**Hand-over after the visit to the mail-order house**

They want a portable record player with a medium and long wave valve radio, built as a suitcase. Their buyers own records from three generations and move the set between sitting room, kitchen and bedroom. They expect to sell 10,000 a year.

- **Records:** 175, 250 and 302 mm across, with the standard 7.24 mm hole, at 33⅓, 45 and 78 rpm within 2%. It must play both microgroove and 78 grooves, with no more than 12 g on the stylus.
- **Sound:** clear across an ordinary sitting room.
- **Size:** shut and unplugged, at most 480 mm wide, 410 mm from front to back and 215 mm high, over everything that sticks out.
- **Carrying:** at most 10 kg, in one hand. The handle must hold four times the set's weight. The set must stay shut on the way, stand on end in a wardrobe with the handle up, and arrive with nothing loose inside.
- **Use:** indoors, on a table. The open lid must stay up by itself over a playing record.
- **Mains:** British 13 A sockets, 230 V, 50 Hz. Some buyers live on poor lines, so they ask for 200 to 250 V. The set is to be earthed, and neither a finger nor a 3 mm test pin may reach a live part.
- **Service:** their bench must be able to change any valve with a screwdriver, without harming the outside.
- **Price:** about £300 in the catalogue, which leaves us £120 works cost.

We make covered cases and small electrical goods. Our presses and moulding machines take nothing longer than 350 mm, and we have no welding shop.

# The design

**What the brief comes to**

The largest record sets the plan of the case, and the valves set its height. Carrying sets the worst load: at an expected 9.3 kg, four times the weight is 4 × 9.3 × 9.81 = 365 N on the handle. The set also travels on end, so the platter, arm and lid must hold in that position too.

**A record and a radio in one suitcase**

A radio beside the turntable is easy to reach. But the circuit board needs about 176 mm, and 302 + 176 mm with walls and edge beads passes 500 mm, over the limit of 480. So the radio lies under the deck, and only its knobs and dial come up, to the right of the record.

The case is 420 by 325 mm over its covering. The spindle stands left of centre, so a 302 mm record clears the left wall by 2 mm and the rear wall by 1.5 mm. The dial's rim stays 2.7 mm outside the record.

In height, the board's top is 19.5 mm above the table. A 7 mm holder and a 47 mm valve bring that to 73.5 mm, and the deck's underside is at 98 mm. The 24.5 mm between them is there for the output valve's heat.

**Where the loudspeaker goes**

A 130 mm speaker should fill a sitting room. The base has only 87 mm between floor and deck, so a side wall can't take it, and the strip beside the platter is full of arm and controls. It goes in the lid, at the price of two leads across the hinge.

The speaker is 23 mm deep. On a level baffle at the same mid-height its magnet would reach 65 mm into a lid 62 mm deep. Sloping the baffle 5 degrees and setting the speaker toward the hinge leaves 1.3 mm behind the magnet.

**Three speeds from one small motor**

A 2,800 rpm shaded-pole motor is cheap, but 33⅓ rpm needs a reduction of 84 to 1. A belt round the 244 mm platter would have to bend round a 2.9 mm pulley. A rubber-tyred idler only has to touch the pulley, so it runs between a stepped brass pulley and the inside of the platter's rim.

The idler's own size cancels out. With 240.96 mm inside the rim, the steps are 6.71, 3.87 and 2.87 mm. Two per cent of the smallest is 0.06 mm, so all three are turned in one chucking. The idler floats on a slotted arm, and one spring pulls it against both surfaces: 0.18 N/mm × 16.3 mm of stretch = 3 N.

The speed lever turns an acetal cam that lifts the idler 3.2 mm per step. Lobes on the cam draw the tyre clear when the lever is off or between speeds, and at off a peg opens the motor's switch.

**An arm that tracks and travels**

The stylus is 181.6 mm from the arm's post and overhangs the spindle by 6 mm. The head is turned 22 degrees, which keeps the cartridge within about 7.5 degrees of the groove's tangent from 50 to 147 mm radius. A straight head on this post would be 15 to 26 degrees out.

A turnover crystal cartridge carries both styli. A spring 8 mm ahead of the pin that the arm tilts on takes weight off the record: 1.87 N × 8 / 176 = 0.085 N, about 9 g. For carrying, the arm is pushed down onto a rubber grip on its rest, and a clip under the mat keeps the platter on its spindle.

**Mains, heat and price**

One 230 V primary would be cheapest, but on a 200 V line it gives the heaters 6.3 × 200 / 230 = 5.5 V, 13% low. So the primary has tags at 215 and 240 V, and the inlet's neutral lead pushes onto either. The set leaves the works on 240 V, for lines from 216 to 250 V. For a buyer on a poorer line, from 200 to 225 V, the bench moves the lead to 215 V. It marks the tag in use beside the inlet, as a set on 215 V would overrun its valves and motor on a full line.

The motor always lies across the whole 240 V winding. Straight from a 200 V line its slip would grow from 200 to about 200 × (230 / 200)² = 265 rpm, and records would turn 2.3% slow. Through the winding it gets 200 × 240 / 215 = 223 V, which makes the slip 213 rpm and the records 0.5% slow. Slowest is a 216 V line on the 240 V tag, with a slip of 227 rpm and records 1% slow. The motor's speed is to be tested at 200, 216 and 250 V.
 The mains enters by a fused inlet sunk in the back, with a detachable lead. Air passes through 2.5 mm slots in the earthed chassis and in the rear panel, too narrow for the test pin.

The output valve's glass reaches an estimated 170 °C, and plywood close above it can char and catch fire. A case 20 mm lower would leave only 4.5 mm of air there. In the 24.5 mm that this one leaves hangs a steel shield of 80 by 120 mm, 17 mm above the valve and 6 mm under the wood. Bright zinc radiates little and air hardly moves in the 6 mm gap, so at about 6 W/m²K from both faces it sheds 2 × 0.08 × 0.12 × 6 = 0.115 W per degree. If it caught all of the valve's 8 W, it would be 8 / 0.115 = 70 degrees warmer than the air round it.

**A case that opens, shuts and stands on end**

The lid opens 60 degrees on two folding stays. Pushed back, each knee goes 5 degrees past straight onto a tab, so the lid's weight holds it there. Two catches pull wire loops 2.5 mm past centre, and rubber buffers in the lid's edge keep them taut.

Four 12 mm feet on the back stand clear of the edge beads, which project 8 mm.

The unplugged lead would slide about over arm and platter, so three elastic straps hold it to the front of the baffle. Two take the lead, folded into ten lengths of 200 mm, and its connector. The third, 15 mm wide, passes over the plug between its pins, which are 16 mm apart, so the plug can't slip out sideways. Its ends are screwed down 100 mm apart, and over the 48 by 20 mm body it measures 48 + 2 × √(26² + 20²) = 114 mm, a stretch of 14%. With its pins the plug is 43 mm deep, and with the lid shut 60 mm lie between the grille cloth and the dial below. The arm ends 25 mm behind the plug.

The handle is a PVC strap moulded over a spring steel band, 0.61 by 14 mm. At 365 N each end pulls along the wall with 182.5 / tan 22.5° = 441 N. Beside the slot in the band's end 4.8 mm² remains, which gives 92 MPa in tension. The band also bends where it leaves the caps, which needs a pull test.

**Making 10,000 a year**

The deck is 402 by 304 mm, beyond our presses and moulds. Deck, raised contour, walls and panels are therefore routed from plywood: stock thickness, round inside corners. The walls are glued into rebated beech corner blocks and covered with leathercloth; the deck and contour are painted.

Steel plates, links and fittings are blanked and bent, which asks for holes clear of the bends. The longest, the chassis, is 316 mm. The platter is drawn from 1.52 mm steel. With no welding, every stud has a tail riveted over behind its sheet.

Knobs, arm, rest and cover plates are moulded in ABS with draft, and the dial in clear acrylic. The handle caps are die-cast zinc. Motor, speaker, valves, transformers, controls, cartridge, inlet, hinges, lead straps and standard fasteners are bought.

**Order of assembly**

1. Glue up the base, fit its battens, cover it, and add rear feet, vent panel, hinges, catches and handle.
2. Build motor, heat shield, cam, idler, platter and arm on the deck, and screw the deck down.
3. Build the radio on its chassis, screw that to the bottom panel, connect the leads and close the case from below.
4. Push on the knobs and dial.
5. Build and hang the lid, fit the baffle with speaker and lead straps, then the stays.

**Check against the brief**

- **Size:** met. It is 436 mm wide over the beads, 365 mm from rear feet to handle and about 212 mm high, against 480, 410 and 215.
- **Mass:** not shown yet. The expected 9.3 kg is only 7% under the limit of 10, so a complete set is to be weighed with its lead.
- **Handle:** band, caps and screws are to be tested at 365 N.
- **Records:** all three sizes fit, and their 7.24 mm hole goes on a 7.15 mm spindle, met. A 302 mm record covers the speed knob, so the speed is set first; the volume knob's switch also stops the motor.
- **Speeds:** the steps are right within 0.1%. Motor speed and slip under load are to be tested.
- **Both grooves:** met, by the turnover cartridge. Stylus load is to be tested.
- **Sound:** to be tested.
- **Radio:** band switch and aerial serve medium and long wave, but coils, IF transformers and rectifier aren't in the model yet. They must be added, and both bands tried.
- **Lid:** the stays lock past straight, met.
- **Carrying:** it stands on end on its rear feet, met. Nothing loose inside is shown for the plug only. Ten 6 mm cords side by side stretch their straps to 60 + 2 × √(20² + 6²) = 102 mm, just 2%, so those two must be made shorter. Staying shut and the hold on lead, arm and platter are to be tested, with the lead packed.
- **Supply:** the plug is to BS 1363. Steady lines are met by sum, with the lead on the tag for the buyer's line. At 200 V on the 215 V tag the heaters get 6.3 × 200 / 215 = 5.9 V, 7% low; on the 240 V tag they stay within 10% from 216 to 250 V. A single line that swings from 200 to 250 V fits neither tag. That stays open: the mail-order house must say whether its buyers have such lines, which would need a regulated supply.
- **Live parts:** the air slots stop the pin; the whole set is to be tested for touch, earthing and insulation.
- **Service:** met. The knobs pull off and eight screws release the bottom with the radio on it.
- **Works cost:** not costed; parts and labour must be priced against the £120 before release. The hand-placed arm and bought hinges serve it; the tapped transformer, the higher case and the heat shield add to it.
- **Shop limits:** met. The longest pressed piece is 316 mm, the longest moulded one, the mat, 228 mm, and nothing is welded.

Two weak spots remain. There is no automatic stop at the end of a record. The output valve, at an estimated 170 °C, stands under a plywood deck, and the shield's sum leaves out how warm the air in the case gets. Plywood that stays too hot can char and catch fire, so a long hot run at 250 V, with the wood's temperature taken above the valve, holds up release. If the wood gets too hot, the shield must be larger.

design.py (build123d, millimetres) builds the pieces and their assembly, and ends with product, the parts list, where each made piece names the folder of its shop programs. Part 1 of 3:

FILE: design.py
"""Suitcase radiogram: three-speed rim-drive turntable, crystal pickup and a four-valve radio, with the speaker in the lid."""
import math

from build123d import *


def sin(angle):
    return math.sin(math.radians(angle))


def cos(angle):
    return math.cos(math.radians(angle))


def tan(angle):
    return math.tan(math.radians(angle))


def polar(r, angle, about=(0, 0)):
    return about[0] + r * cos(angle), about[1] + r * sin(angle)


def heading(a, b):
    return math.degrees(math.atan2(b[1] - a[1], b[0] - a[0]))


def pair(x, y, about=(0, 0)):
    return [(about[0] + side * x, about[1] + y) for side in (-1, 1)]


# Stock and fasteners
THIN, THICK = 0.91, 1.52  # steel strip, 20 and 16 gauge
PLY, SKIN = 6, 0.5  # plywood and leathercloth
WALL = PLY + 2 * SKIN
RIVET_HOLE, M3_CLEAR, SINK, PILOT, PILOT_DEPTH = 3.2, 3.4, 3.36, 2.1, 16.5
BACKING = 0.8  # wide washer wherever a rivet would be set on cloth
TAIL, TAIL_HOLE, TAIL_HEAD, TAIL_RISE = 3.5, 3.6, 5.2, 1  # riveted end of every stud
SHOULDER, EYE = 4.95, 5.2  # pivot rivets
BORE, JOURNAL, CLIP_GROOVE = 6, 5.96, 5  # guide rod and arm post; DIN 6799 groove
BUSH_D, BUSH_HEAD, BUSH_L, BUSH_THREAD, BUSH_HOLE = 14, 3, 29.5, 21, 10.2  # M10 x 0.75 panel bush

# Case
WIDTH, DEPTH, HEIGHT, LID_H = 420, 325, 140, 62
CORNER_R, BLOCK, SPLAY = 12, 22, 20
FOOT_H = 5
FLOOR = FOOT_H + PLY
WOOD_X, WOOD_Y = WIDTH / 2 - SKIN, DEPTH / 2 - SKIN
INNER_X, INNER_Y = WIDTH / 2 - WALL, DEPTH / 2 - WALL
RIM_W, RIM_H, RIM_R, RIM_WALL, RIM_BUTT = 8, 12, 3.5, 2, 0.4
DECK_Z, DECK_GAP, DECK_FRONT_GAP, DECK_REAR_GAP = 104, 2.2, 4, 3
DECK_UNDER = DECK_Z - PLY
CONTOUR_H, CONTOUR_R = 12, 12
BATTEN_L, BATTEN_W, BATTEN_X, BATTEN_SCREW = 50, 36, 133, 5
BATTENS = pair(BATTEN_X, BATTEN_W / 2 + PLY - WOOD_Y) + pair(BATTEN_X, WOOD_Y - PLY - BATTEN_W / 2)
WALL_SCREW = (10, 64)  # a pair through the wall into each batten, under the covering
DECK_SCREWS = [(x, y + BATTEN_SCREW) for x, y in BATTENS]
FRONT_SCREWS, REAR_SCREWS = DECK_SCREWS[:2], DECK_SCREWS[2:]
CORNER_SCREWS = pair(WOOD_X - BLOCK / 2, BLOCK / 2 - WOOD_Y) + pair(WOOD_X - BLOCK / 2, WOOD_Y - BLOCK / 2)
VENT_Z, VENT_D, VENT_L, VENT_H, VENT_LUG, INLET_X, VENT_XS = 46, 50, 213, 58, -64, -72, (12, 70)
VENT_RIVETS = [p for z in (-22, 22) for p in (*pair(28, z, (INLET_X, 0)), (100, z))]
INLET_CUT, INLET_SCREWS = (27.4, 31.4), pair(18, 0)  # fused mains inlet IEC 60320 C14
HEEL_X, HEEL_ZS, HEEL_H, HEEL_WEB = 167, (30, 48), 12, 3  # feet on the backs of base and lid, taller than rims and hinges
BUFFER_HOLE, BUFFER_D, BUFFER_OUT = (8.5, 6), 7, 2.5  # rubber bungs in the lid's edge keep the catches taut
BAFFLE_T, BAFFLE_DEPTH, BAFFLE_SLOPE, BAFFLE_GAP, TURN_IN = 4, 37.5, 5, 2.5, 16
BAFFLE_SCREWS = pair(193, 122) + pair(193, -70)
WEDGE_L, WEDGE_W = 268, 18
SPEAKER, SPEAKER_PCD = (0, 70), 120
SPEAKER_SCREWS = [polar(SPEAKER_PCD / 2, 45 + 90 * k, SPEAKER) for k in range(4)]
TIE_XS, TIE_Y, TIE_L, TIE_W, TIE_T = (-110, 10, 130), -80, 110, 15, 1.2  # elastic straps that hold the unplugged lead
TIE_HOLES = [(0, -50), (0, 50)]
TIE_SCREWS = [(x, TIE_Y + y) for x in TIE_XS for _, y in TIE_HOLES]

# Hinges and stays; places on the side walls are (y, z)
LID_ANGLE = 60
HINGE_XS, HINGE_W, HINGE_OUT = (-150, 0, 150), 25, 4
HINGE_RIVET, HINGE_SCREW = (7.5, 33), 13
HINGE = (DEPTH / 2 + HINGE_OUT, HEIGHT)
STAY_L, STAY_W, KNUCKLE_D, STAY_RIVET = 51, 8, 22, (9, 7)
STAY_ON_LID, STAY_LEAN, STAY_BOW = (89, 17), 57, 0.25
STAY_LOCK = 5  # pushed back, each knee goes so far past straight, where the lid's weight holds it on its tab
LID = Pos(0, *HINGE) * Rot(X=-LID_ANGLE) * Pos(Y=-HINGE[0])
STAY_TOP, STAY_SHUT = (tuple((lid * Pos(0, *STAY_ON_LID)).position)[1:] for lid in (LID, Pos(Z=HEIGHT)))
STAY_FOOT = polar(-2 * STAY_L * cos(STAY_BOW), STAY_LEAN, STAY_TOP)

# Catches and handle; places on the front wall are (x, z)
CATCH_X, CATCH_Z = 149, 127
CATCH_BACK, CATCH_OUT, LOOP_OUT = 10, 5.6, 3.5  # the lever's back, its pin and the loop's ends, off the wall: the loop goes 2.5 over centre
CATCH_RIVETS = pair(11, 7.5) + [(0, -11.5)]
CATCH_THROW, LOOP_L, LOOP_W, LOOP_WIRE, LOOP_BEND, LOOP_END = 8, 27, 16, 2, 2, 3.2
KEEPER_RIVETS, HOOK_R, LATCHED_GAP = pair(10, 9.5), 1.3, 0.6  # latched, the lid rides on its buffers
HANDLE_Z, CAP_FROM, CAP_L, CAP_W, CAP_H, CAP_POSTS = 102, 73, 35, 24, 9, (86, 99)
BAND_T, BAND_W, BAND_OUT, BAND_END, BAND_KNEE, BAND_R = 0.61, 14, 1.1, 95, 76, 8
STRAP_W, STRAP_T, STRAP_BEAD, STRAP_END, STRAP_SLOPE, STRAP_R = 20, 3.5, (3.8, 4.6), 74, 22.5, 90

# Platter
SPINDLE = (-50, 3)
PLATTER_D, PLATTER_H, PLATTER_Z, PLATTER_EDGE, MAT_D, MAT_T = 244, 18.5, 130, 3, 228, 2
SPINDLE_D, SPINDLE_H = 7.15, 42  # IEC 60098 record hole, 7.24
SPINDLE_BORE, SPINDLE_JOURNAL, SPINDLE_TAIL, THRUST_T = 8, 7.96, (6, 9), 1.6
DISH, FLANGE, SPIGOT_D, STAKE, SLEEVE_D = 4, (24, 2), 17, (19.5, 1), 13  # the platter's hub
PIP_D, PIPS = 5, [polar(108, 90 * k) for k in range(4)]  # they button the mat to the platter
RIM_INSIDE = PLATTER_D / 2 - THICK

# Rim drive
MOTOR_RPM, SPEEDS = 2800, (78, 45, 100 / 3)
STEPS = [round(2 * RIM_INSIDE * rpm / MOTOR_RPM, 2) for rpm in SPEEDS]
STEP_PITCH, PULLEY_D, PULLEY_BOSS, PULLEY_SCREW, MOTOR_SHAFT = 3.2, 10, 13.5, 8, 4
IDLER_D, IDLER_Z, SQUEEZE, DRIVE_ANGLE, IDLER_ARM_L, IDLER_HEADING = 50, 113.5, 0.1, 150, 38, 170
IDLER = polar(RIM_INSIDE - IDLER_D / 2 + SQUEEZE, DRIVE_ANGLE, SPINDLE)
MOTOR = polar((IDLER_D + STEPS[0]) / 2 - SQUEEZE, DRIVE_ANGLE + 90, IDLER)
KNEE, HOLD_DOWN = (polar(-r, IDLER_HEADING, IDLER) for r in (IDLER_ARM_L, 11))
SPRING_EYE = polar(17, 315, IDLER)
SPRING_POST = polar(36, 225, SPRING_EYE)
IDLER_SLIDE, IDLER_TURN, YOKE_TURN = (-0.7, 1.4), (-1, 3.8), (-4, 0.3)
YOKE_Z = IDLER_Z - 4.8 - 2 * THICK
PLATE_Z = DECK_UNDER - THICK
PLATE_SCREWS = [(-12, -80), (-12, 95), (-108, 98), (-124, -83)]
GROMMETS = [polar(38, angle, MOTOR) for angle in (60, 180, 300)]
GROMMET_H, MOTOR_SCREW_PITCH = 4, 48
MOTOR_Z = PLATE_Z - GROMMET_H - THICK

# Speed selector
SELECTOR, SELECTOR_R, SEAM_R, LEVER_L, LEVER_ANGLE, LEVER_Z = (-128, -58), 64, 52, 40, 198, 107
SETTINGS = LEVER_OFF, *LEVER_SPEEDS = -11, 0, 24, 48  # off, 78, 45 and 33
CAM_R, CAM_ANGLE, CAM_Z, CAM_T, NOTCH, CAM_SCREWS = 56, 45, 99.5, 2.5, 0.4, (13, 23)
LOBE_R, HOLLOW_R, LOBE_T, LOBE_H, NOSE_R, NOSE_ANGLE = 50, 48.1, 2.4, 17, 51, 72
GUIDE_HEAD, GUIDE_L = 6.5, 40  # the guide rod's bush
FOLLOWER, GUIDE = (polar(r, CAM_ANGLE, SELECTOR) for r in (CAM_R, CAM_R + 10))
PEG_R, PEG_ANGLE, PEG_D = 36, -2, 5
SWITCH_FREE, SWITCH_PUSH, SWITCH_HOLES = 8.9, 1, [(0, -2), (0, 7.5)]  # subminiature microswitch, from its holes
SWITCH = Pos(*SELECTOR) * Rot(Z=PEG_ANGLE + LEVER_OFF + 90) * Pos(SWITCH_PUSH - SWITCH_FREE - PEG_D / 2, -PEG_R)
SEPARATOR_T = 1
SWITCH_Z = PLATE_Z - SEPARATOR_T

# Pickup; the arm's x runs along its head
ARM_POST, ARM_Z, ARM_HEADING, ARM_TILT = (78, 123), 137, -74, 3.5  # parked against its stop, 2 degrees further in to clear the lid
ARM_H, ARM_WALL, ARM_DRAFT = 23, 1.6, 1.5
ARM_PIN, LIFT_PIN, ARM_PIN_HOLE = (-8, 6), (11.5, 6), (2.48, 24)
ARM_SWING, ARM_LIFT = 72, (-4.7, 20)
CARTRIDGE, STYLUS = (154, 69), 14  # the stylus overhangs the spindle by 6
LEAD_RUN = [(126, 68), (108, 57.5), (84, 50), (55, 37), (24, 22)]
LEAD_HOLE = polar(13, -35, ARM_POST)
REST, REST_ANGLE, REST_H, REST_W, REST_T = (152.6, 50.8), 33.5, 26.2, 21, 3.4
REST_SEAT, REST_HOLES, GRIP_STEM = REST_H - 0.15, [(8.5, -3.8), (8.5, 3.8)], 4

# Controls
PLATE_T, PLATE_PIN = 2, polar(65, 224, SELECTOR)
KNOB_XS, KNOB_Y, KNOB_D, SKIRT_D, KNOB_H = (90, 134, 178), -96, 21, 28, 12
DIAL, DIAL_D, DIAL_H, CAP_D, CAP_T = (134, -39), 70, 14, 35, 0.46
CONTROL_PLACES = [(x, KNOB_Y) for x in KNOB_XS] + [DIAL]
KNOB_Z, HUB_D = DECK_Z + PLATE_T + 1, 9.5
SHAFT, SHAFT_FLAT, SHAFT_TOP = 6.35, 5.55, KNOB_Z + 10  # 1/4 inch flatted control shaft

# Radio
CHASSIS_X, CHASSIS_L, CHASSIS_W = 42, 316, 238
CHASSIS_Z = FLOOR + THIN
CHASSIS_SCREWS, CHASSIS_CORNER = [(-80, -80), (5, -90), (-80, 25), (-78, 106), (22, 100), (190, 105)], (188, -106)
BOARD, BOARD_L, BOARD_W, BOARD_T, SPACER_H = (110, -23), 176, 186, 1.6, 6
BOARD_Z = CHASSIS_Z + SPACER_H
BOARD_TOP = BOARD_Z + BOARD_T
BOARD_CORNERS, PILLARS, PILLAR_H = [(28, -110), (28, 64), (192, 64)], [(112, -110), (192, -72), (108, -22)], 45
BOARD_SCREWS = BOARD_CORNERS[:1] + PILLARS + BOARD_CORNERS[1:]
CONTROL_Z, CONTROL_LUG, CONTROL_BUSH = BOARD_TOP + PILLAR_H, 9.5, 9
WAFER_R, WAFER_TURN, WAFER_SPARE = 13, 45, (1, 3, 7, 10, 11)
POT_PINS, GANG_PINS = [(5, 9), (0, 9), (-5, 9)], [(-14, -6), (-14, 6), (-14, -16)]
CONTROL_PINS = [[polar(WAFER_R, WAFER_TURN + 22.5 * k) for k in range(16) if k not in WAFER_SPARE], POT_PINS, POT_PINS, GANG_PINS]
VALVES = [(78, -48), (70, 14), (142, 8), (174, 36)]
SHIELD, SHIELD_W, SHIELD_L = (158, 36), 80, 120  # hangs between the output valve and the deck
SHIELD_SCREWS = pair(34, -54, SHIELD) + pair(34, 54, SHIELD)
SHIELD_Z = DECK_UNDER - SPACER_H - THICK
AERIAL = (34, -25)
SUPPLY_PINS, OUTPUT_PINS, PICKUP_PINS = [(x, 64) for x in (42, 50, 60, 70)], [(142, 64), (158, 64)], [(126, -73), (134, -73)]
TRANSFORMER, TRANSFORMER_FEET = (-30, 85), 80
OUTPUT, OUTPUT_FEET = (150, 95), 54
TERMINALS = (-95, 84)
EARTH, PLATE_EARTH, CONTROL_EARTH = (-70, 50), (-75, 85), (118, -72)
CHASSIS_PARTS = pair(TRANSFORMER_FEET / 2, 0, TRANSFORMER) + pair(OUTPUT_FEET / 2, 0, OUTPUT) + [TERMINALS]
AIR, AIR_SLOT = (-28, -17), 2.5  # no finger or test pin passes a slot


def holes(d, places):
    with Locations(*places):
        Circle(d / 2, mode=Mode.SUBTRACT)


def bar(a, b, width, mode=Mode.ADD):
    """A round-ended strip between two centres, in the open sketch."""
    with Locations(((a[0] + b[0]) / 2, (a[1] + b[1]) / 2)):
        SlotCenterToCenter(math.dist(a, b), width, heading(a, b), mode=mode)


def block(xs, ys, zs, mode=Mode.ADD):
    """A box between three pairs of limits, in the open part."""
    with Locations((sum(xs) / 2, sum(ys) / 2, sum(zs) / 2)):
        Box(*(abs(b - a) for a, b in (xs, ys, zs)), mode=mode)


def posts(d, places, z0, z1, draft=0, mode=Mode.ADD):
    """Upright rounds from z0 to z1, in the open part."""
    with BuildSketch(Plane.XY.offset(z0)) as rounds:
        with Locations(*places):
            Circle(d / 2)
    extrude(rounds.sketch, z1 - z0, taper=draft, mode=mode)


def socket(section, floor):
    """A drafted socket, open downward, in the open part."""
    extrude(Pos(Z=floor) * section, -floor, taper=-0.6, mode=Mode.SUBTRACT)


def stepped(z, *steps):
    """The (r, z) profile of a round piece that rises from z in (diameter, length) steps."""
    profile = [(0, z)]
    for d, length in steps:
        profile += [(d / 2, z), (d / 2, z + length)]
        z += length
    return profile + [(0, z)]


def turned(profile):
    with BuildPart() as part:
        with BuildSketch(Plane.XZ):
            Polygon(*profile, align=None)
        revolve(axis=Axis.Z)
    return part.part


def ring(bore, outside, length):
    return turned([(bore / 2, 0), (outside / 2, 0), (outside / 2, length), (bore / 2, length)])


def slab(outline, thickness, drilled={}):
    """A flat piece with through holes, {diameter: places}."""
    with BuildPart() as part:
        with BuildSketch():
            add(outline)
            for d, places in drilled.items():
                holes(d, places)
        extrude(amount=thickness)
    return part.part


def countersunk(piece, places, face):
    """A flat piece with countersunk holes in one face, for ISO 10642 M3 or 3 mm wood screws."""
    with BuildPart() as part:
        add(piece)
        with Locations(*[Pos(*p) * face for p in places]):
            CounterSinkHole(M3_CLEAR / 2, SINK, counter_sink_angle=90)
    return part.part


def k_factor(radius, t):
    return 0.38 if radius <= t else 0.43 if radius <= 3 * t else 0.5


def allowance(angle, radius, t):
    return math.radians(abs(angle)) * (radius + k_factor(radius, t) * t)


def folded(blank, t, bends=()):
    """Sheet metal from its flat blank. Each bend (from, to, angle, radius) folds what lies left of its line."""
    with BuildPart() as part:
        extrude(blank, t)
        for a, b, angle, radius in bends:
            line, width = Pos(*a) * Rot(Z=heading(a, b)), allowance(angle, radius, t)
            zone = line * Solid.make_box(math.dist(a, b), width, t, Plane((0, -width / 2, 0)))
            root, tip = (zone.faces().sort_by(line.y_axis)[k] for k in (0, -1))
            axis = Axis((line * Pos(0, -width / 2, t + radius if angle > 0 else -radius)).position, line.x_axis.direction * angle)
            add(zone, mode=Mode.SUBTRACT)
            flange, *rest = part.solids().sort_by_distance(tip.center())
            add([*rest, flange.translate(line.y_axis.direction * -width).rotate(axis, abs(angle))], mode=Mode.REPLACE)
            revolve(root, axis, abs(angle))
    return part.part


# ---- Case
FRONT, BACK = Plane.XZ.offset(WOOD_Y - PLY), Plane.XZ.offset(-WOOD_Y)
LEFT, RIGHT = Plane.YZ.offset(-WOOD_X), Plane.YZ.offset(WOOD_X - PLY)
BASE_SPAN, LID_SPAN = (FLOOR, HEIGHT - SKIN), (SKIN, LID_H)
CATCH_HOLES = [(side * CATCH_X + x, CATCH_Z + z) for side in (-1, 1) for x, z in CATCH_RIVETS]
KEEPER_HOLES = [(side * CATCH_X + x, z) for side in (-1, 1) for x, z in KEEPER_RIVETS]
CAP_HOLES = [p for x in CAP_POSTS for p in pair(x, HANDLE_Z)]
BASE_HINGE_HOLES = [p for x in HINGE_XS for p in pair(HINGE_RIVET[0], -HINGE_RIVET[1], (x, HEIGHT))]
LID_HINGE_HOLES = [p for x in HINGE_XS for p in pair(*HINGE_RIVET, (x, 0))]
LEAF_SCREWS, FLAP_SCREWS = ([(x, z) for x in HINGE_XS] for z in (HEIGHT - HINGE_SCREW, HINGE_SCREW))
BASE_STAY_HOLES, LID_STAY_HOLES = pair(STAY_RIVET[0], -STAY_RIVET[1], STAY_FOOT), pair(*STAY_RIVET, STAY_ON_LID)
WALL_SCREWS = [p for x, y in BATTENS[:2] for p in pair(*WALL_SCREW, (x, 0))]
VENT_HOLES = [(x, VENT_Z + z) for x, z in VENT_RIVETS]
BASE_HEELS, LID_HEELS = (pair(HEEL_X, z) for z in HEEL_ZS)
BASE_FRONT = {RIVET_HOLE: CATCH_HOLES + CAP_HOLES}
BASE_BACK = {RIVET_HOLE: BASE_HINGE_HOLES + VENT_HOLES + BASE_HEELS, VENT_D: [(x, VENT_Z) for x in (INLET_X, *VENT_XS)]}
BASE_SIDE = {RIVET_HOLE: BASE_STAY_HOLES}
LID_FRONT, LID_BACK, LID_SIDE = ({RIVET_HOLE: places} for places in (KEEPER_HOLES, LID_HINGE_HOLES + LID_HEELS, LID_STAY_HOLES))
PIVOT_RELIEF = 6.5  # room for the tail of a stay's pivot


def outer_plan(grow=0):
    with BuildSketch() as plan:
        RectangleRounded(2 * (WOOD_X + grow), 2 * (WOOD_Y + grow), CORNER_R + grow)
    return plan.sketch


def inner_plan(gap=0):
    with BuildSketch() as plan:
        Rectangle(2 * (WOOD_X - PLY - gap), 2 * (WOOD_Y - PLY - gap))
        chamfer(plan.vertices(), SPLAY - gap * (1 - tan(22.5)))
    return plan.sketch


def wall(half, span, drilled):
    with BuildSketch() as outline:
        with Locations((0, sum(span) / 2)):
            Rectangle(2 * (half - CORNER_R), span[1] - span[0])
    return slab(outline.sketch, PLY, drilled)


def make_base_front():
    return countersunk(wall(WOOD_X, BASE_SPAN, BASE_FRONT), WALL_SCREWS, Pos(Z=PLY))


def make_base_back():
    return countersunk(wall(WOOD_X, BASE_SPAN, BASE_BACK | {PILOT: LEAF_SCREWS}), WALL_SCREWS, Rot(X=180))


def make_base_side():
    return wall(WOOD_Y, BASE_SPAN, BASE_SIDE | {PIVOT_RELIEF: [STAY_FOOT]})


def make_lid_front():
    return wall(WOOD_X, LID_SPAN, LID_FRONT)


def make_lid_back():
    return wall(WOOD_X, LID_SPAN, LID_BACK | {PILOT: FLAP_SCREWS})


def make_lid_side():
    return wall(WOOD_Y, LID_SPAN, LID_SIDE | {PIVOT_RELIEF: [STAY_ON_LID]})


CORNER_STRIP = [(0, 0), (BLOCK, 0), (BLOCK, 2 * PLY + SPLAY - BLOCK), (2 * PLY + SPLAY - BLOCK, BLOCK), (0, BLOCK)]


def corner_block(span, hole, depth):
    with BuildPart() as part:
        with BuildSketch() as section:
            Polygon(*CORNER_STRIP, align=None)
            fillet(section.vertices().sort_by_distance((0, 0, 0))[0], CORNER_R)
            with Locations((CORNER_R, PLY)):  # rebates for the two walls
                Rectangle(BLOCK, BLOCK, align=(Align.MIN, Align.MAX), mode=Mode.SUBTRACT)
            with Locations((PLY, CORNER_R)):
                Rectangle(BLOCK, BLOCK, align=(Align.MAX, Align.MIN), mode=Mode.SUBTRACT)
        extrude(amount=span[1] - span[0])
        posts(hole, [(BLOCK / 2, BLOCK / 2)], 0, depth, mode=Mode.SUBTRACT)
    return part.part


def make_base_corner():
    return corner_block(BASE_SPAN, PILOT, PILOT_DEPTH)


def make_lid_corner():
    return corner_block(LID_SPAN, *BUFFER_HOLE)

def make_batten():  # glued and screwed to the bare wall, which it ties to deck and bottom
    height = DECK_UNDER - FLOOR
    with BuildPart() as part:
        block((-BATTEN_L / 2, BATTEN_L / 2), (-BATTEN_W / 2, BATTEN_W / 2), (0, height))
        posts(PILOT, [(0, 0)], 0, PILOT_DEPTH, mode=Mode.SUBTRACT)
        posts(2.7, [(0, BATTEN_SCREW)], height, height - 20, mode=Mode.SUBTRACT)
        for side in (-1, 1):
            with BuildSketch(Plane.XZ.offset(side * BATTEN_W / 2)), Locations(*pair(WALL_SCREW[0], WALL_SCREW[1] - FLOOR)):
                Circle(PILOT / 2)
            extrude(amount=-side * PILOT_DEPTH, mode=Mode.SUBTRACT)
    return part.part


def make_bottom():  # the earthed chassis covers every opening in it
    with BuildSketch() as outline:
        add(outer_plan(SKIN))
        with Locations(AIR):
            RectangleRounded(84, 108, 8, mode=Mode.SUBTRACT)
    return slab(outline.sketch, PLY, {8: CHASSIS_PARTS + [EARTH] + BOARD_SCREWS, M3_CLEAR: BATTENS + CORNER_SCREWS + CHASSIS_SCREWS + [CHASSIS_CORNER]})


def make_top():
    return slab(outer_plan(SKIN), PLY)


def covering(span, edge, front, back, side, pivot, screws, buffers=()):
    """Leathercloth over the outside, the edge and the inside of a ring of walls."""
    with BuildPart() as part:
        for grow, levels, mode in ((SKIN, (*span, edge), Mode.ADD), (0, span, Mode.SUBTRACT)):
            with BuildSketch(Plane.XY.offset(min(levels))):
                add(outer_plan(grow))
                add(inner_plan(grow), mode=Mode.SUBTRACT)
            extrude(amount=max(levels) - min(levels), mode=mode)
        for plane, drilled in ((FRONT, front), (BACK, back), (LEFT, side), (RIGHT, side)):
            with BuildSketch(plane.offset(PLY / 2)):
                for d, places in drilled.items():
                    with Locations(*places):
                        Circle(d / 2)
            extrude(amount=WALL, both=True, mode=Mode.SUBTRACT)
        with BuildSketch(Plane.YZ), Locations(pivot):
            Circle(PIVOT_RELIEF / 2)
        extrude(amount=WOOD_X - PLY / 2, both=True, mode=Mode.SUBTRACT)
        with BuildSketch(BACK), Locations(*screws):
            Circle(RIVET_HOLE / 2)
        extrude(amount=-SKIN, mode=Mode.SUBTRACT)
        if buffers:
            posts(BUFFER_HOLE[0], buffers, edge, span[0], mode=Mode.SUBTRACT)
    return part.part


def base_cloth(room, mode):
    with BuildPart() as part:
        add(covering(BASE_SPAN, HEIGHT, BASE_FRONT, BASE_BACK, BASE_SIDE, STAY_FOOT, LEAF_SCREWS))
        extrude(Pos(Z=room) * inner_plan(), HEIGHT, mode=mode)
    return part.part

def make_base_covering():
    return base_cloth(FLOOR, Mode.SUBTRACT)


def make_base_lining():  # it ends at the deck, and leaves the walls bare for the battens
    return base_cloth(DECK_UNDER, Mode.INTERSECT)


def make_lid_covering():
    return covering(LID_SPAN, 0, LID_FRONT, LID_BACK, LID_SIDE, STAY_ON_LID, FLAP_SCREWS, CORNER_SCREWS[:2])


def make_rim():  # hollow bead, butted at the back; its lip is left off
    with BuildPart() as part:
        with BuildSketch(Plane.YZ), Locations(((DEPTH + RIM_W) / 2, 0)):
            RectangleRounded(RIM_W, RIM_H, RIM_R)
            offset(amount=-RIM_WALL, mode=Mode.SUBTRACT)
        with BuildLine():
            x, y = (WIDTH + RIM_W) / 2, (DEPTH + RIM_W) / 2
            FilletPolyline((0, y), (-x, y), (-x, -y), (x, -y), (x, y), (RIM_BUTT, y), radius=CORNER_R + SKIN + RIM_W / 2)
        sweep()
    return part.part


def deck_plan():
    with BuildSketch() as plan:
        add(inner_plan(SKIN + DECK_GAP))
        for y, gap in ((-INNER_Y, DECK_FRONT_GAP), (INNER_Y, DECK_REAR_GAP)):
            with Locations((0, y)):
                Rectangle(WIDTH, 2 * gap, mode=Mode.SUBTRACT)
    return plan.sketch


def make_deck():
    with BuildSketch() as outline:
        add(deck_plan())
        with BuildSketch(mode=Mode.SUBTRACT) as window:  # for the cam, the spring's post and the pulley
            Polygon((-138, -68), (-100, -84), (-67, -84), (-67, 5), (-138, 5), (-138, 35), (-156, 35), (-156, 0), (-176, -20), align=None)
            fillet(window.vertices(), 8)
    return slab(outline.sketch, PLY, {4.2: DECK_SCREWS, M3_CLEAR: PLATE_SCREWS, 1.6: [PLATE_PIN], 5: [LEAD_HOLE], BUSH_HOLE: [ARM_POST],
                                      8: GROMMETS + [PLATE_EARTH], 12: CONTROL_PLACES, 20: [SPINDLE], PILOT: SHIELD_SCREWS})


def contour_edge():
    """The rolled front edge of the raised contour, from the left wall round the platter to the right wall."""
    hollow = PLATTER_D / 2 + 3
    with BuildLine() as edge:
        side = PolarLine(polar(35, 110, polar(15, 200, polar(hollow + 15, 182, SPINDLE))), 35, -70)
        tip = JernArc(side @ 1, side % 1, 15, 162)
        sweep_round = JernArc(tip @ 1, tip % 1, hollow, -162)
        nose = JernArc(sweep_round @ 1, sweep_round % 1, 50, 70)
        run = PolarLine(nose @ 1, 22, 0)
        dip = JernArc(run @ 1, run % 1, 52, -42)
        JernArc(dip @ 1, dip % 1, 45, 55)
    return edge.wire()


def make_contour():
    edge = contour_edge()
    with BuildPart() as part:
        with BuildSketch():
            with BuildLine():
                add(edge)
                Polyline(edge @ 1, (WIDTH, (edge @ 1).Y), (WIDTH, DEPTH), (-WIDTH, DEPTH), edge @ 0)
            make_face()
            add(deck_plan(), mode=Mode.INTERSECT)
            for d, places in {4.2: REAR_SCREWS, 5: [LEAD_HOLE], BUSH_D + 1: [ARM_POST], PILOT: [Pos(*REST) * Rot(Z=REST_ANGLE) * Pos(*p) for p in REST_HOLES]}.items():
                holes(d, places)
        extrude(amount=CONTOUR_H)
        with BuildSketch(Plane(edge @ 0, x_dir=Vector(0, 0, 1).cross(edge % 0), z_dir=edge % 0)):
            with Locations((CONTOUR_R, CONTOUR_H - CONTOUR_R)):
                Rectangle(CONTOUR_R + 1, CONTOUR_R + 1, align=(Align.MAX, Align.MIN))
                Circle(CONTOUR_R, mode=Mode.SUBTRACT)
        sweep(path=edge, mode=Mode.SUBTRACT)
    return part.part


def baffle_plan(grow=0):
    with BuildSketch() as plan:
        add(inner_plan(2.5 * SKIN - grow))
        Rectangle(WIDTH, 2 * (INNER_Y - BAFFLE_GAP + grow), mode=Mode.INTERSECT)
    return plan.sketch


def make_baffle():
    return countersunk(slab(baffle_plan(), BAFFLE_T, {M3_CLEAR: BAFFLE_SCREWS + TIE_SCREWS, 104: [SPEAKER]}), SPEAKER_SCREWS, Rot(X=180))


def make_grille_cloth():
    with BuildPart() as part:
        extrude(Pos(Z=-SKIN) * baffle_plan(SKIN), BAFFLE_T + 2 * SKIN)
        extrude(baffle_plan(), BAFFLE_T, mode=Mode.SUBTRACT)
        extrude(baffle_plan(-TURN_IN), 2 * BAFFLE_T, mode=Mode.SUBTRACT)
        posts(M3_CLEAR, BAFFLE_SCREWS + TIE_SCREWS, -BAFFLE_T, 2 * BAFFLE_T, mode=Mode.SUBTRACT)
    return part.part


BAFFLE_IN_LID = Pos(Z=BAFFLE_DEPTH + SKIN) * Rot(X=-BAFFLE_SLOPE)


def make_baffle_batten():  # sloping batten behind the baffle
    back = BAFFLE_DEPTH + SKIN + (BAFFLE_T + SKIN) / cos(BAFFLE_SLOPE)
    with BuildPart() as part:
        with BuildSketch(Plane.YZ):
            end = WEDGE_L / 2
            Polygon((-end, LID_H), (-end, back + end * tan(BAFFLE_SLOPE)), (end, back - end * tan(BAFFLE_SLOPE)), (end, LID_H), align=None)
        extrude(amount=WEDGE_W / 2, both=True)
        with BuildSketch(Plane(BAFFLE_IN_LID)), Locations(*[(0, y) for x, y in BAFFLE_SCREWS[::2]]):
            Circle(PILOT / 2)
        extrude(amount=BAFFLE_T + SKIN + 16, mode=Mode.SUBTRACT)
    return part.part


def vent_flat():  # carries the mains inlet, and has a lug for its earth wire
    fold = -VENT_H / 2 - 3
    with BuildSketch() as blank:
        RectangleRounded(VENT_L, VENT_H, 4)
        bar((VENT_LUG, 0), (VENT_LUG, fold - 7), 6)
        holes(2, [(VENT_LUG, fold - 7)])
        holes(RIVET_HOLE, VENT_RIVETS)
        with Locations((INLET_X, 0)):
            RectangleRounded(*INLET_CUT, 1, mode=Mode.SUBTRACT)
            holes(M3_CLEAR, INLET_SCREWS)
        with Locations(*[(x, 0) for x in VENT_XS]), GridLocations(2 * AIR_SLOT, 23, 9, 2):
            SlotOverall(20, AIR_SLOT, rotation=90, mode=Mode.SUBTRACT)
    return blank.sketch, THIN, [(*pair(-3, fold, (VENT_LUG, 0)), 90, THIN)]


def make_vent_panel():
    return folded(*vent_flat())


# ---- Stays, catches and handle
STAY_FOLD = math.degrees(math.acos(math.dist(STAY_FOOT, STAY_SHUT) / (2 * STAY_L)))
STAY_SWING = heading(STAY_FOOT, STAY_SHUT) + STAY_FOLD - STAY_LEAN - STAY_BOW
STAY_KNEE = polar(STAY_L, STAY_LEAN + STAY_BOW, STAY_FOOT)
KNUCKLE_SHUT, KNUCKLE_LOCKED = 2 * (STAY_BOW - STAY_FOLD), 2 * STAY_BOW + STAY_LOCK
SHORT_RIVET = ((SHOULDER, THICK + 0.25), (9, 1.2))
LONG_RIVET = ((SHOULDER, THICK + 1.75), (9, 1.2))  # link, washer and a squeezed wave washer


def stud(steps, tail=TAIL, head=TAIL_HEAD):
    """A stud that stands on z = 0, its tail riveted over under a sheet."""
    return turned(stepped(-THICK - TAIL_RISE, (head, TAIL_RISE), (tail, THICK), *steps))


def make_short_rivet():
    return stud(SHORT_RIVET)


def make_long_rivet():
    return stud(LONG_RIVET)


def stay_bracket_flat():
    with BuildSketch() as blank:
        Polygon((0, -1), *pair(*STAY_RIVET)[::-1], align=None)
        offset(amount=4.5)
        holes(TAIL_HOLE, [(0, 0)])
        holes(RIVET_HOLE, pair(*STAY_RIVET))
    return blank.sketch, THICK


def make_stay_bracket():
    return folded(*stay_bracket_flat())


def stay_flat(hand=0):
    """A link, its knuckle at the origin. The lower ones have a tab, bent to either hand, that stops the upper past centre."""
    near, far = 13, 19
    start = STAY_W / 2 / cos(STAY_LOCK) + far * tan(STAY_LOCK) - 0.25
    fold = start + allowance(90, 0.8, THICK) / 2
    with BuildSketch() as blank:
        Circle(KNUCKLE_D / 2)
        bar((0, 0), (-STAY_L, 0), STAY_W)
        with Locations((-STAY_L, 0)):
            Circle(5.5)
        if hand:
            Polygon((0, -10), (far, -3), (far, start + 5), (near, start + 5), (near, start), (0, start), align=None)
        holes(EYE, [(-STAY_L, 0)])
        holes(TAIL_HOLE if hand else EYE, [(0, 0)])
    return blank.sketch, THICK, [((near, fold), (far, fold), 90 * hand, 0.8)] if hand else []


def make_upper_stay():
    return folded(*stay_flat())


def make_left_stay():
    return folded(*stay_flat(1))


def make_right_stay():
    return folded(*stay_flat(-1))


def side_bends(x, y0, y1, radius, t):
    """Two flanges folded up, whose bends start at -x and x."""
    x += allowance(90, radius, t) / 2
    return [((-x, y0), (-x, y1), 90, radius), ((x, y1), (x, y0), 90, radius)]


def up_flange(x, height, radius, t):
    """Where a height above the inner face lies in the flat, on a flange whose bend starts at x."""
    return x + allowance(90, radius, t) + height - radius


def catch_plate_flat():
    pin = up_flange(3, CATCH_OUT - THIN, 0.5, THIN)
    with BuildSketch() as blank:
        with Locations((0, 8)):
            RectangleRounded(31, 8.5, 3)
        with Locations((0, -10.5)):
            RectangleRounded(14, 12, 4)
        Rectangle(6, 10)
        SlotCenterToCenter(2 * pin, 5.4)
        holes(RIVET_HOLE, CATCH_RIVETS)
        holes(2.2, pair(pin, 0))
    return blank.sketch, THIN, side_bends(3, -2.7, 2.7, 0.5, THIN)


def make_catch_plate():
    return folded(*catch_plate_flat())


def catch_lever_flat():
    pin, eye, edge = (up_flange(4.1, CATCH_BACK - THIN - out, 0.5, THIN) for out in (CATCH_OUT, LOOP_OUT, THIN))
    top, foot = 2.8, -CATCH_THROW - 4
    with BuildSketch() as blank:
        with Locations((0, (top + foot) / 2)):
            RectangleRounded(2 * edge, top - foot, 3.2)
        with Locations((0, -11)):
            RectangleRounded(8.2, 10, 3)
        holes(2.1, pair(pin, 0))
        holes(LOOP_WIRE + 0.3, pair(eye, -CATCH_THROW))
    return blank.sketch, THIN, side_bends(4.1, foot, top, 0.5, THIN)


def make_catch_lever():
    return folded(*catch_lever_flat())


def loop_half(splay):
    """Half the loop's centre line; it comes with its legs splayed, and is closed into the lever."""
    half = LOOP_W / 2
    with BuildLine() as line:
        bow = JernArc((0, -LOOP_L), (1, 0), half, 90 - splay)
        leg = PolarLine(bow @ 1, LOOP_L - half - LOOP_BEND + half * math.radians(splay), 90 - splay)
        turn = JernArc(leg @ 1, leg % 1, LOOP_BEND, 90)
        PolarLine(turn @ 1, half - LOOP_END - LOOP_BEND, 180 - splay)
    return line.wire()


def make_catch_loop(splay=0):
    with BuildPart() as part:
        with BuildSketch(Plane.YZ), Locations((-LOOP_L, 0)):
            Circle(LOOP_WIRE / 2)
        sweep(path=loop_half(splay))
        mirror(about=Plane.YZ)
    return part.part


def keeper_flat():
    root, hook, curl = CATCH_Z - CATCH_THROW + LOOP_L - HEIGHT - LATCHED_GAP - 0.8, 7.5, allowance(150, HOOK_R, THIN)
    with BuildSketch() as blank:
        with Locations((0, 8.5)):
            RectangleRounded(29, 13, 3.5)
        holes(28, [(0, 27)])  # waist
        for x, y in pair(hook / 2 + 0.75, root + 0.5):
            bar((x, y), (x, 0), 1.5, Mode.SUBTRACT)
        with Locations((0, root)):
            Rectangle(hook, curl + 2.5, align=(Align.CENTER, Align.MAX))
        holes(RIVET_HOLE, KEEPER_RIVETS)
    return blank.sketch, THIN, [(*pair(-hook / 2, root - curl / 2), 150, HOOK_R)]


def make_keeper():
    return folded(*keeper_flat())


def cap_body(inset, start):
    end = CAP_FROM + CAP_L
    with BuildPart() as part:
        with BuildSketch() as plan:
            with Locations((start, 0)):
                Rectangle(end - inset - start, CAP_W - 2 * inset, align=(Align.MIN, Align.CENTER))
            fillet(plan.vertices().group_by(Axis.X)[-1], 4 - inset)
        extrude(amount=CAP_H - inset, taper=3.5)
        with BuildSketch(Plane.XZ), Locations((end - 16, CAP_H - 26)):  # the back slopes down to the outer end
            Rectangle(30, 30, align=Align.MIN)
            Circle(26 - inset, mode=Mode.SUBTRACT)
        extrude(amount=CAP_W, both=True, mode=Mode.SUBTRACT)
        back = part.faces().filter_by(lambda face: face.normal_at().Z > 0.5).edges()
        fillet(back.filter_by(lambda edge: edge.center().X > end - 4 or abs(edge.center().Y) > 1), 2.3 - inset)
    return part.part


def cap_room():
    return cap_body(1.5, CAP_FROM - 3)


def make_handle_cap():
    with BuildPart() as part:
        add(cap_body(0, CAP_FROM))
        add(cap_room(), mode=Mode.SUBTRACT)
        posts(6.3, [(x, 0) for x in CAP_POSTS], CAP_H - 1, 0, 2.2)
        posts(9, [(CAP_POSTS[0], 0)], CAP_H - 1, BAND_OUT + BAND_T / 2 + 0.1, 2.2)
        posts(2.5, [(x, 0) for x in CAP_POSTS], 0, CAP_H - 2.7, 0.5, Mode.SUBTRACT)
        add(cap_body(0, CAP_FROM), mode=Mode.INTERSECT)
    return part.part


BAND_APEX = (0, BAND_KNEE * tan(STRAP_SLOPE))
BAND_SLOT = (CAP_POSTS[0] - 3.5, CAP_POSTS[0] - 0.15, 6.1)


def band_line():
    with BuildLine(mode=Mode.PRIVATE) as line:
        FilletPolyline((-BAND_END, 0), (-BAND_KNEE, 0), BAND_APEX, (BAND_KNEE, 0), (BAND_END, 0), radius=(BAND_R, STRAP_R, BAND_R))
    return line.wire()


def make_handle_band():  # slides on the caps' posts
    with BuildPart() as part:
        with BuildSketch(Plane.YZ.offset(-BAND_END)):
            Rectangle(BAND_T, BAND_W)
        sweep(path=band_line())
        with BuildSketch(Plane.XZ):
            for side in (-1, 1):
                bar((side * BAND_SLOT[0], 0), (side * BAND_SLOT[1], 0), BAND_SLOT[2])
        extrude(amount=BAND_T, both=True, mode=Mode.SUBTRACT)
    return part.part


def make_handle_strap():  # moulded over the band, with a bead along each edge
    with BuildPart() as part:
        with BuildLine():
            FilletPolyline((-BAND_KNEE, 0), BAND_APEX, (BAND_KNEE, 0), radius=STRAP_R)
        with BuildSketch(Plane((-BAND_KNEE, 0), x_dir=(0, 0, -1), z_dir=polar(1, STRAP_SLOPE))):
            Rectangle(STRAP_W - STRAP_BEAD[0], STRAP_T)
            with Locations(*pair((STRAP_W - STRAP_BEAD[0]) / 2, (STRAP_BEAD[1] - STRAP_T) / 2)):
                RectangleRounded(*STRAP_BEAD, 1.6)
            Rectangle(BAND_W, BAND_T, mode=Mode.SUBTRACT)
        sweep()
        Box(2 * STRAP_END, DEPTH, HEIGHT, mode=Mode.INTERSECT)
    return part.part


# ---- Platter and rim drive
# Studs, spindle and hub as (diameter, length) steps
GUIDE_ROD = ((JOURNAL, 61), (CLIP_GROOVE, 0.75), (JOURNAL, 2))
IDLER_PIN = ((7, 0.8), (3.93, 8.7), (3.2, 0.65), (3.93, 1.2))
CAM_STUD = ((10, CAM_Z - DECK_UNDER), (5.8, LEVER_Z + THICK + 0.2 - CAM_Z), (CLIP_GROOVE, 0.75), (5.8, 1.5))
POST = ((8, 1), (5, 8.3), (4.05, 1.2), (5, 1.5))
MOTOR_STUD = ((5, 10), (4.05, 0.75), (5, 1.5))
COLLAR = (16, 3)
HUB_Z = DECK_UNDER + COLLAR[1] + THRUST_T
HUB_L = PLATTER_Z - DISH + FLANGE[1] - HUB_Z
HUB_STEPS = ((SLEEVE_D, HUB_L - FLANGE[1] - THICK - STAKE[1]), STAKE, (SPIGOT_D, THICK), FLANGE)
SPINDLE_CLIP = HUB_Z + HUB_L + 0.3
SPINDLE_STEPS = (COLLAR, (SPINDLE_JOURNAL, THRUST_T + HUB_L - 0.7), (SPINDLE_D, 1), (6, 0.75), (SPINDLE_D, DECK_UNDER + SPINDLE_H - SPINDLE_CLIP - 0.75))
SPINDLE_TIP = 1.2


def platter_form(inset, skirt):
    """The platter's outside, or its inside one thickness in, as a solid."""
    r, dish = PLATTER_D / 2 - inset, inset * tan(10)
    with BuildPart() as part:
        with BuildSketch(Plane.XZ):
            with BuildLine():
                FilletPolyline((0, -DISH - inset), (16 + dish, -DISH - inset), (16 + dish + DISH / tan(20), -inset), (r, -inset), (r, -skirt),
                               radius=(4 + inset, 5 - inset, PLATTER_EDGE + THICK - inset))
                Polyline((r, -skirt), (0, -skirt), (0, -DISH - inset))
            make_face()
        revolve(axis=Axis.Z)
    return part.part

def make_platter():
    with BuildPart() as part:
        add(platter_form(0, PLATTER_H))
        add(platter_form(THICK, PLATTER_H), mode=Mode.SUBTRACT)
        Hole(SPIGOT_D / 2 + 0.05)
        with Locations(*PIPS):
            Hole(PIP_D / 2)
    return part.part


def make_platter_hub():  # oiled; it lifts off the spindle once the clip under the mat is drawn
    with BuildPart() as part:
        add(turned(stepped(0, *HUB_STEPS)))
        Hole(SPINDLE_BORE / 2)
    return part.part


def make_mat():
    r, pip = MAT_D / 2, PIP_D / 2
    with BuildPart() as part:
        add(turned([(4, 0), (r, 0), (r - 0.5, MAT_T), (46.5, MAT_T), (45.5, MAT_T - 0.7), (4.1, MAT_T - 0.7)]))
        with Locations(*PIPS):
            add(turned([(0, -THICK - 2), (pip - 0.7, -THICK - 2), (pip + 0.4, -THICK), (pip, -THICK), (pip, 0), (0, 0)]))
    return part.part


def make_spindle():
    with BuildPart() as part:
        add(stud(SPINDLE_STEPS, *SPINDLE_TAIL))
        chamfer(part.edges().sort_by(Axis.Z)[-1], SPINDLE_TIP)
    return part.part


def bush_profile(head, length):
    return [(BORE / 2, head - length), (4.1, head - length), (4.4, head - length + 0.3), (4.4, -BUSH_THREAD), (5, 0.6 - BUSH_THREAD), (5, 0),
            (BUSH_D / 2, 0), (BUSH_D / 2, head), (BORE / 2, head)]


def make_bush():  # greased
    return turned(bush_profile(GUIDE_HEAD, GUIDE_L))


def base_plate_flat():  # the ends of its slot stop the cam's peg
    with BuildLine() as peg:
        CenterArc(SELECTOR, PEG_R, PEG_ANGLE + LEVER_OFF + 0.45, SETTINGS[-1] - LEVER_OFF - 0.9)
    with BuildSketch() as blank:
        Polygon((0, -92), (0, 110), (-125, 110), (-197, 45), (-197, 10), (-150, -92), align=None)
        fillet(blank.vertices(), 8)
        holes(BUSH_HOLE, [GUIDE])
        holes(SPINDLE_TAIL[0] + 0.1, [SPINDLE])
        holes(TAIL_HOLE, [SELECTOR, SPRING_POST, *GROMMETS])
        holes(M3_CLEAR, [*PLATE_SCREWS, PLATE_EARTH])
        holes(PULLEY_D + 5, [MOTOR])
        with Locations(*[SWITCH * Pos(*p) for p in SWITCH_HOLES]):  # the switch is set in these slots
            SlotOverall(4.3, 2.3, mode=Mode.SUBTRACT)
        SlotArc(peg.edge(), PEG_D + 0.6, mode=Mode.SUBTRACT)
    return blank.sketch, THICK


def make_base_plate():
    return folded(*base_plate_flat())


def separator_flat():  # insulates the motor switch and its tags from the base plate
    with BuildSketch() as blank:
        with Locations((-3, 2.75)):
            RectangleRounded(20, 29, 2)
        holes(2.3, SWITCH_HOLES)
    return blank.sketch, SEPARATOR_T


def make_switch_separator():
    return folded(*separator_flat())


MOTOR_SCREWS = [polar(MOTOR_SCREW_PITCH / 2, angle, MOTOR) for angle in (90, 270)]


def motor_plate_flat():
    with BuildSketch() as blank:
        Polygon(*GROMMETS, align=None)
        offset(amount=10)
        holes(8, GROMMETS)
        holes(M3_CLEAR, MOTOR_SCREWS)
        holes(12, [MOTOR])
    return blank.sketch, THICK

def make_motor_plate():
    return folded(*motor_plate_flat())


PULLEY = [(PULLEY_D / 2, -PULLEY_BOSS), (PULLEY_D / 2, -3.5), (STEPS[0] / 2, -2.2),
          *[(d / 2, (k + side / 2) * STEP_PITCH) for k, d in enumerate(STEPS) for side in (-1, 1)][1:], (1, 2.5 * STEP_PITCH + 0.5)]
PULLEY_BORE, PULLEY_DEPTH = MOTOR_SHAFT + 0.01, 8.5


def make_pulley():  # its set screw sets the steps to the idler's height
    floor = PULLEY_DEPTH - PULLEY_BOSS
    with BuildPart() as part:
        add(turned([(0, floor), (PULLEY_BORE / 2, floor), (PULLEY_BORE / 2, -PULLEY_BOSS), *PULLEY, (0, PULLEY[-1][1])]))
        with BuildSketch(Plane.YZ), Locations((0, -PULLEY_SCREW)):
            Circle(1.5)
        extrude(amount=PULLEY_D, mode=Mode.SUBTRACT)
    return part.part


IDLER_HUB = ((8, 3), (18, 5.5))


def make_idler_hub():
    with BuildPart() as part:
        add(turned(stepped(-4, *IDLER_HUB)))
        Hole(2)
    return part.part


def make_idler_tyre():  # its thin edge clears the step below the one it runs on
    r, hub = IDLER_D / 2, IDLER_HUB[1][0] / 2
    return turned([(hub, 1.5), (hub, -1), (hub - 3, -1), (hub - 3, -2), (r - 3.5, -2), (r - 1.7, -0.55), (r, -0.5), (r, 0.5), (r - 1, 1.5)])


def yoke_flat():  # rises and swings with its rod; the cam's lobes push its nose to draw the idler back
    elbow, nose = (polar(r, NOSE_ANGLE, SELECTOR) for r in (NOSE_R + 8, NOSE_R))
    with BuildSketch() as blank:
        bar(GUIDE, KNEE, 14)
        bar(KNEE, HOLD_DOWN, 14)
        bar(GUIDE, FOLLOWER, 9)
        bar(GUIDE, elbow, 9)
        bar(elbow, nose, 6)
        with Locations(GUIDE):
            Circle(8)
        with Locations(KNEE):
            Circle(10)
        holes(TAIL_HOLE, [GUIDE, KNEE, HOLD_DOWN])
        holes(3.1, [FOLLOWER])
    return blank.sketch, THICK


def make_yoke():
    return folded(*yoke_flat())


def idler_arm_flat():  # slides toward the rim and swings toward the pulley, under the heads of two rivets
    slot, reach = [polar(-travel, IDLER_HEADING, KNEE) for travel in (IDLER_SLIDE[0] + 0.1, IDLER_SLIDE[1] - 0.1)], math.dist(KNEE, HOLD_DOWN)
    window = [polar(reach, IDLER_HEADING - sum(IDLER_TURN) / 2, end) for end in slot]
    with BuildSketch() as blank:
        bar(KNEE, IDLER, 14)
        bar(HOLD_DOWN, SPRING_EYE, 7)
        with Locations(KNEE):
            Circle(10)
        bar(*slot, EYE, Mode.SUBTRACT)
        bar(*window, SHOULDER + reach * sin(IDLER_TURN[1] - IDLER_TURN[0]), Mode.SUBTRACT)
        holes(TAIL_HOLE, [IDLER])
        holes(2, [SPRING_EYE])
    return blank.sketch, THICK


def make_idler_arm():
    return folded(*idler_arm_flat())


BUSH_FOOT = DECK_UNDER + GUIDE_HEAD - GUIDE_L
ROD_CLIP = YOKE_Z - GUIDE_ROD[0][1]
LIFT_SPRING = dict(wire=0.5, outer=7.6, active_coils=14, free_length=43, fitted_length=BUSH_FOOT - ROD_CLIP - 1.6, ends="closed")
# Close wound, with a full loop at each end; both lengths are of the coils alone
IDLER_SPRING = dict(wire=0.5, outer=5.5, active_coils=27, free_length=14, fitted_length=math.dist(SPRING_EYE, SPRING_POST) - 5.75, ends="hooks")


def spring(wire, outer, fitted_length, **_):
    return ring(outer - 2 * wire, outer, fitted_length)


def make_lift_spring():
    return spring(**LIFT_SPRING)


def make_idler_spring():  # drawn without its hooks, which go in the arm's eye and the post's groove
    return spring(**IDLER_SPRING)


def make_guide_rod():
    return stud(GUIDE_ROD)


def make_idler_pin():
    return stud(IDLER_PIN)


def make_cam_stud():
    return stud(CAM_STUD)


def make_post():
    return stud(POST)


def make_motor_stud():
    return stud(MOTOR_STUD)


def make_speed_cam():  # greased; its notched track sets the idler's height, and its lobes draw the idler back at off and between speeds
    first, last = NOSE_ANGLE - LEVER_OFF + 6, CAM_ANGLE - SETTINGS[-1] - 6
    seat = YOKE_Z - 1.8 - CAM_Z
    bosses = [polar(-r, LEVER_ANGLE) for r in CAM_SCREWS]
    notch = ((5, NOTCH), (2, NOTCH), (0, -0.09), (-2, NOTCH), (-5, NOTCH))  # flanks of 14 degrees
    track = [(CAM_ANGLE - at + turn, seat + level * STEP_PITCH + rise) for level, at in [(0, LEVER_OFF - 1), *enumerate(LEVER_SPEEDS)] for turn, rise in notch]
    hollow = ((9.5, LOBE_R), (2.5, HOLLOW_R), (-2.5, HOLLOW_R), (-9.5, LOBE_R))
    lobes = [(first - 3, LOBE_R), *[(NOSE_ANGLE - at + turn, r) for at in LEVER_SPEEDS for turn, r in hollow]]
    lobes = [polar(r - LOBE_T / 2, angle) for angle, r in lobes[:-1]]
    with BuildPart() as part:
        with BuildSketch(Plane.XZ.rotated((0, 0, last))):
            Polygon((0, 0), (CAM_R + 1.6, 0), (CAM_R + 1.2, 20), (CAM_R - 1.2, 20), (CAM_R - 1.55, CAM_T), (0, CAM_T), align=None)
        revolve(axis=Axis.Z, revolution_arc=first - last)
        for angle, z in [(first + 1, CAM_T + NOTCH), *track[:-1], (last - 1, track[-1][1])]:
            with BuildSketch(Plane.XZ.rotated((0, 0, angle))):
                Polygon((CAM_R - 4, z), (CAM_R + 4, z), (CAM_R + 4, 25), (CAM_R - 4, 25), align=None)
        loft(ruled=True, mode=Mode.SUBTRACT)
        for angle, side in ((first, 1), (last, -1)):
            split(bisect_by=Plane((0, 0, 0), z_dir=(*polar(1, angle + side * 90), tan(1.5))), keep=Keep.BOTTOM)
        with BuildSketch(Plane.XY.offset(CAM_T)):
            with BuildLine():
                FilletPolyline(*lobes, radius=3)
                offset(amount=LOBE_T / 2)
            make_face()
        extrude(amount=LOBE_H - CAM_T, taper=0.6)
        posts(12, [(0, 0)], 0, LEVER_Z - CAM_Z, 1)
        posts(7, bosses, 0, LEVER_Z - CAM_Z, 1)
        posts(PEG_D, [polar(PEG_R, PEG_ANGLE)], 0, -10, 0.6)
        posts(2, [polar(PEG_R, PEG_ANGLE)], CAM_T, -4, 0.6, Mode.SUBTRACT)
        with BuildSketch(Plane.XZ.rotated((0, 0, last + 1))), Locations((CAM_R, 0)):  # skid that carries the track on the base plate
            Rectangle(1.6, CAM_Z - DECK_UNDER, align=(Align.CENTER, Align.MAX))
        revolve(axis=Axis.Z, revolution_arc=first - last - 2)
        posts(2.3, bosses, 0, 10, mode=Mode.SUBTRACT)
        Hole(3)
    return part.part


LEVER_TAB, LEVER_TAB_H = 9, 11


def speed_lever_flat():
    start = LEVER_L - THICK / 2 - 0.8
    fold = start + allowance(90, 0.8, THICK) / 2
    with BuildSketch() as blank:
        bar((-CAM_SCREWS[1], 0), (start - 6, 0), 11)
        Rectangle(up_flange(start, LEVER_TAB_H, 0.8, THICK), LEVER_TAB, align=(Align.MIN, Align.CENTER))
        holes(6.1, [(0, 0)])
        holes(RIVET_HOLE, [(-r, 0) for r in CAM_SCREWS])
    return blank.sketch, THICK, [((fold, LEVER_TAB / 2), (fold, -LEVER_TAB / 2), 90, 0.8)]


def make_speed_lever():
    return folded(*speed_lever_flat())


def make_speed_knob():
    with BuildPart() as part:
        posts(17, [(0, 0)], 0.5, LEVER_TAB_H + 2, 3)
        fillet(part.edges().sort_by(Axis.Z)[-1], 3)
        posts(13.6, [(0, 0)], 0.5, LEVER_TAB_H - 0.5, 4, Mode.SUBTRACT)
        with BuildSketch(Plane.XY.offset(LEVER_TAB_H)):  # socket for the lever's tab
            RectangleRounded(4.6, 14, 0.5)
        extrude(amount=2 - LEVER_TAB_H, taper=1)
        with BuildSketch(mode=Mode.PRIVATE) as tab:
            Rectangle(THICK + 0.15, LEVER_TAB + 0.15)
        socket(tab.sketch, LEVER_TAB_H)
    return part.part


# ---- Pickup
ARM_NOSE, ARM_ROOF, BRACKET_W, BRACKET_DROP = 173, ARM_H - ARM_WALL, 19, 0.4
ARM_POST_Z = ARM_Z - BRACKET_DROP - THICK
ARM_POST_STEPS = ((9, ARM_POST_Z - DECK_Z - BUSH_HEAD), (JOURNAL, BUSH_L + 2))
STOP_THREAD, STOP_HEAD, STOP_NOTCH, STOP_PIN_Z = 2, 3.8, 4.4, DECK_Z + BUSH_HEAD - BUSH_L + 2  # the stop pin is an ISO 4762 M2 screw
STOP_APEX = (-STOP_HEAD / 2 / sin(ARM_SWING / 2), 0)
STOP_VEE = [polar(r, side * ARM_SWING / 2, STOP_APEX) for r, side in ((12, 1), (3, 1), (3, -1), (12, -1))]
STYLUS_AXIS, CARTRIDGE_SEAT = 4, 13.5

CARTRIDGE_SCREWS = [(CARTRIDGE[0], CARTRIDGE[1] + side * 6.35) for side in (-1, 1)]  # half-inch cartridge mount
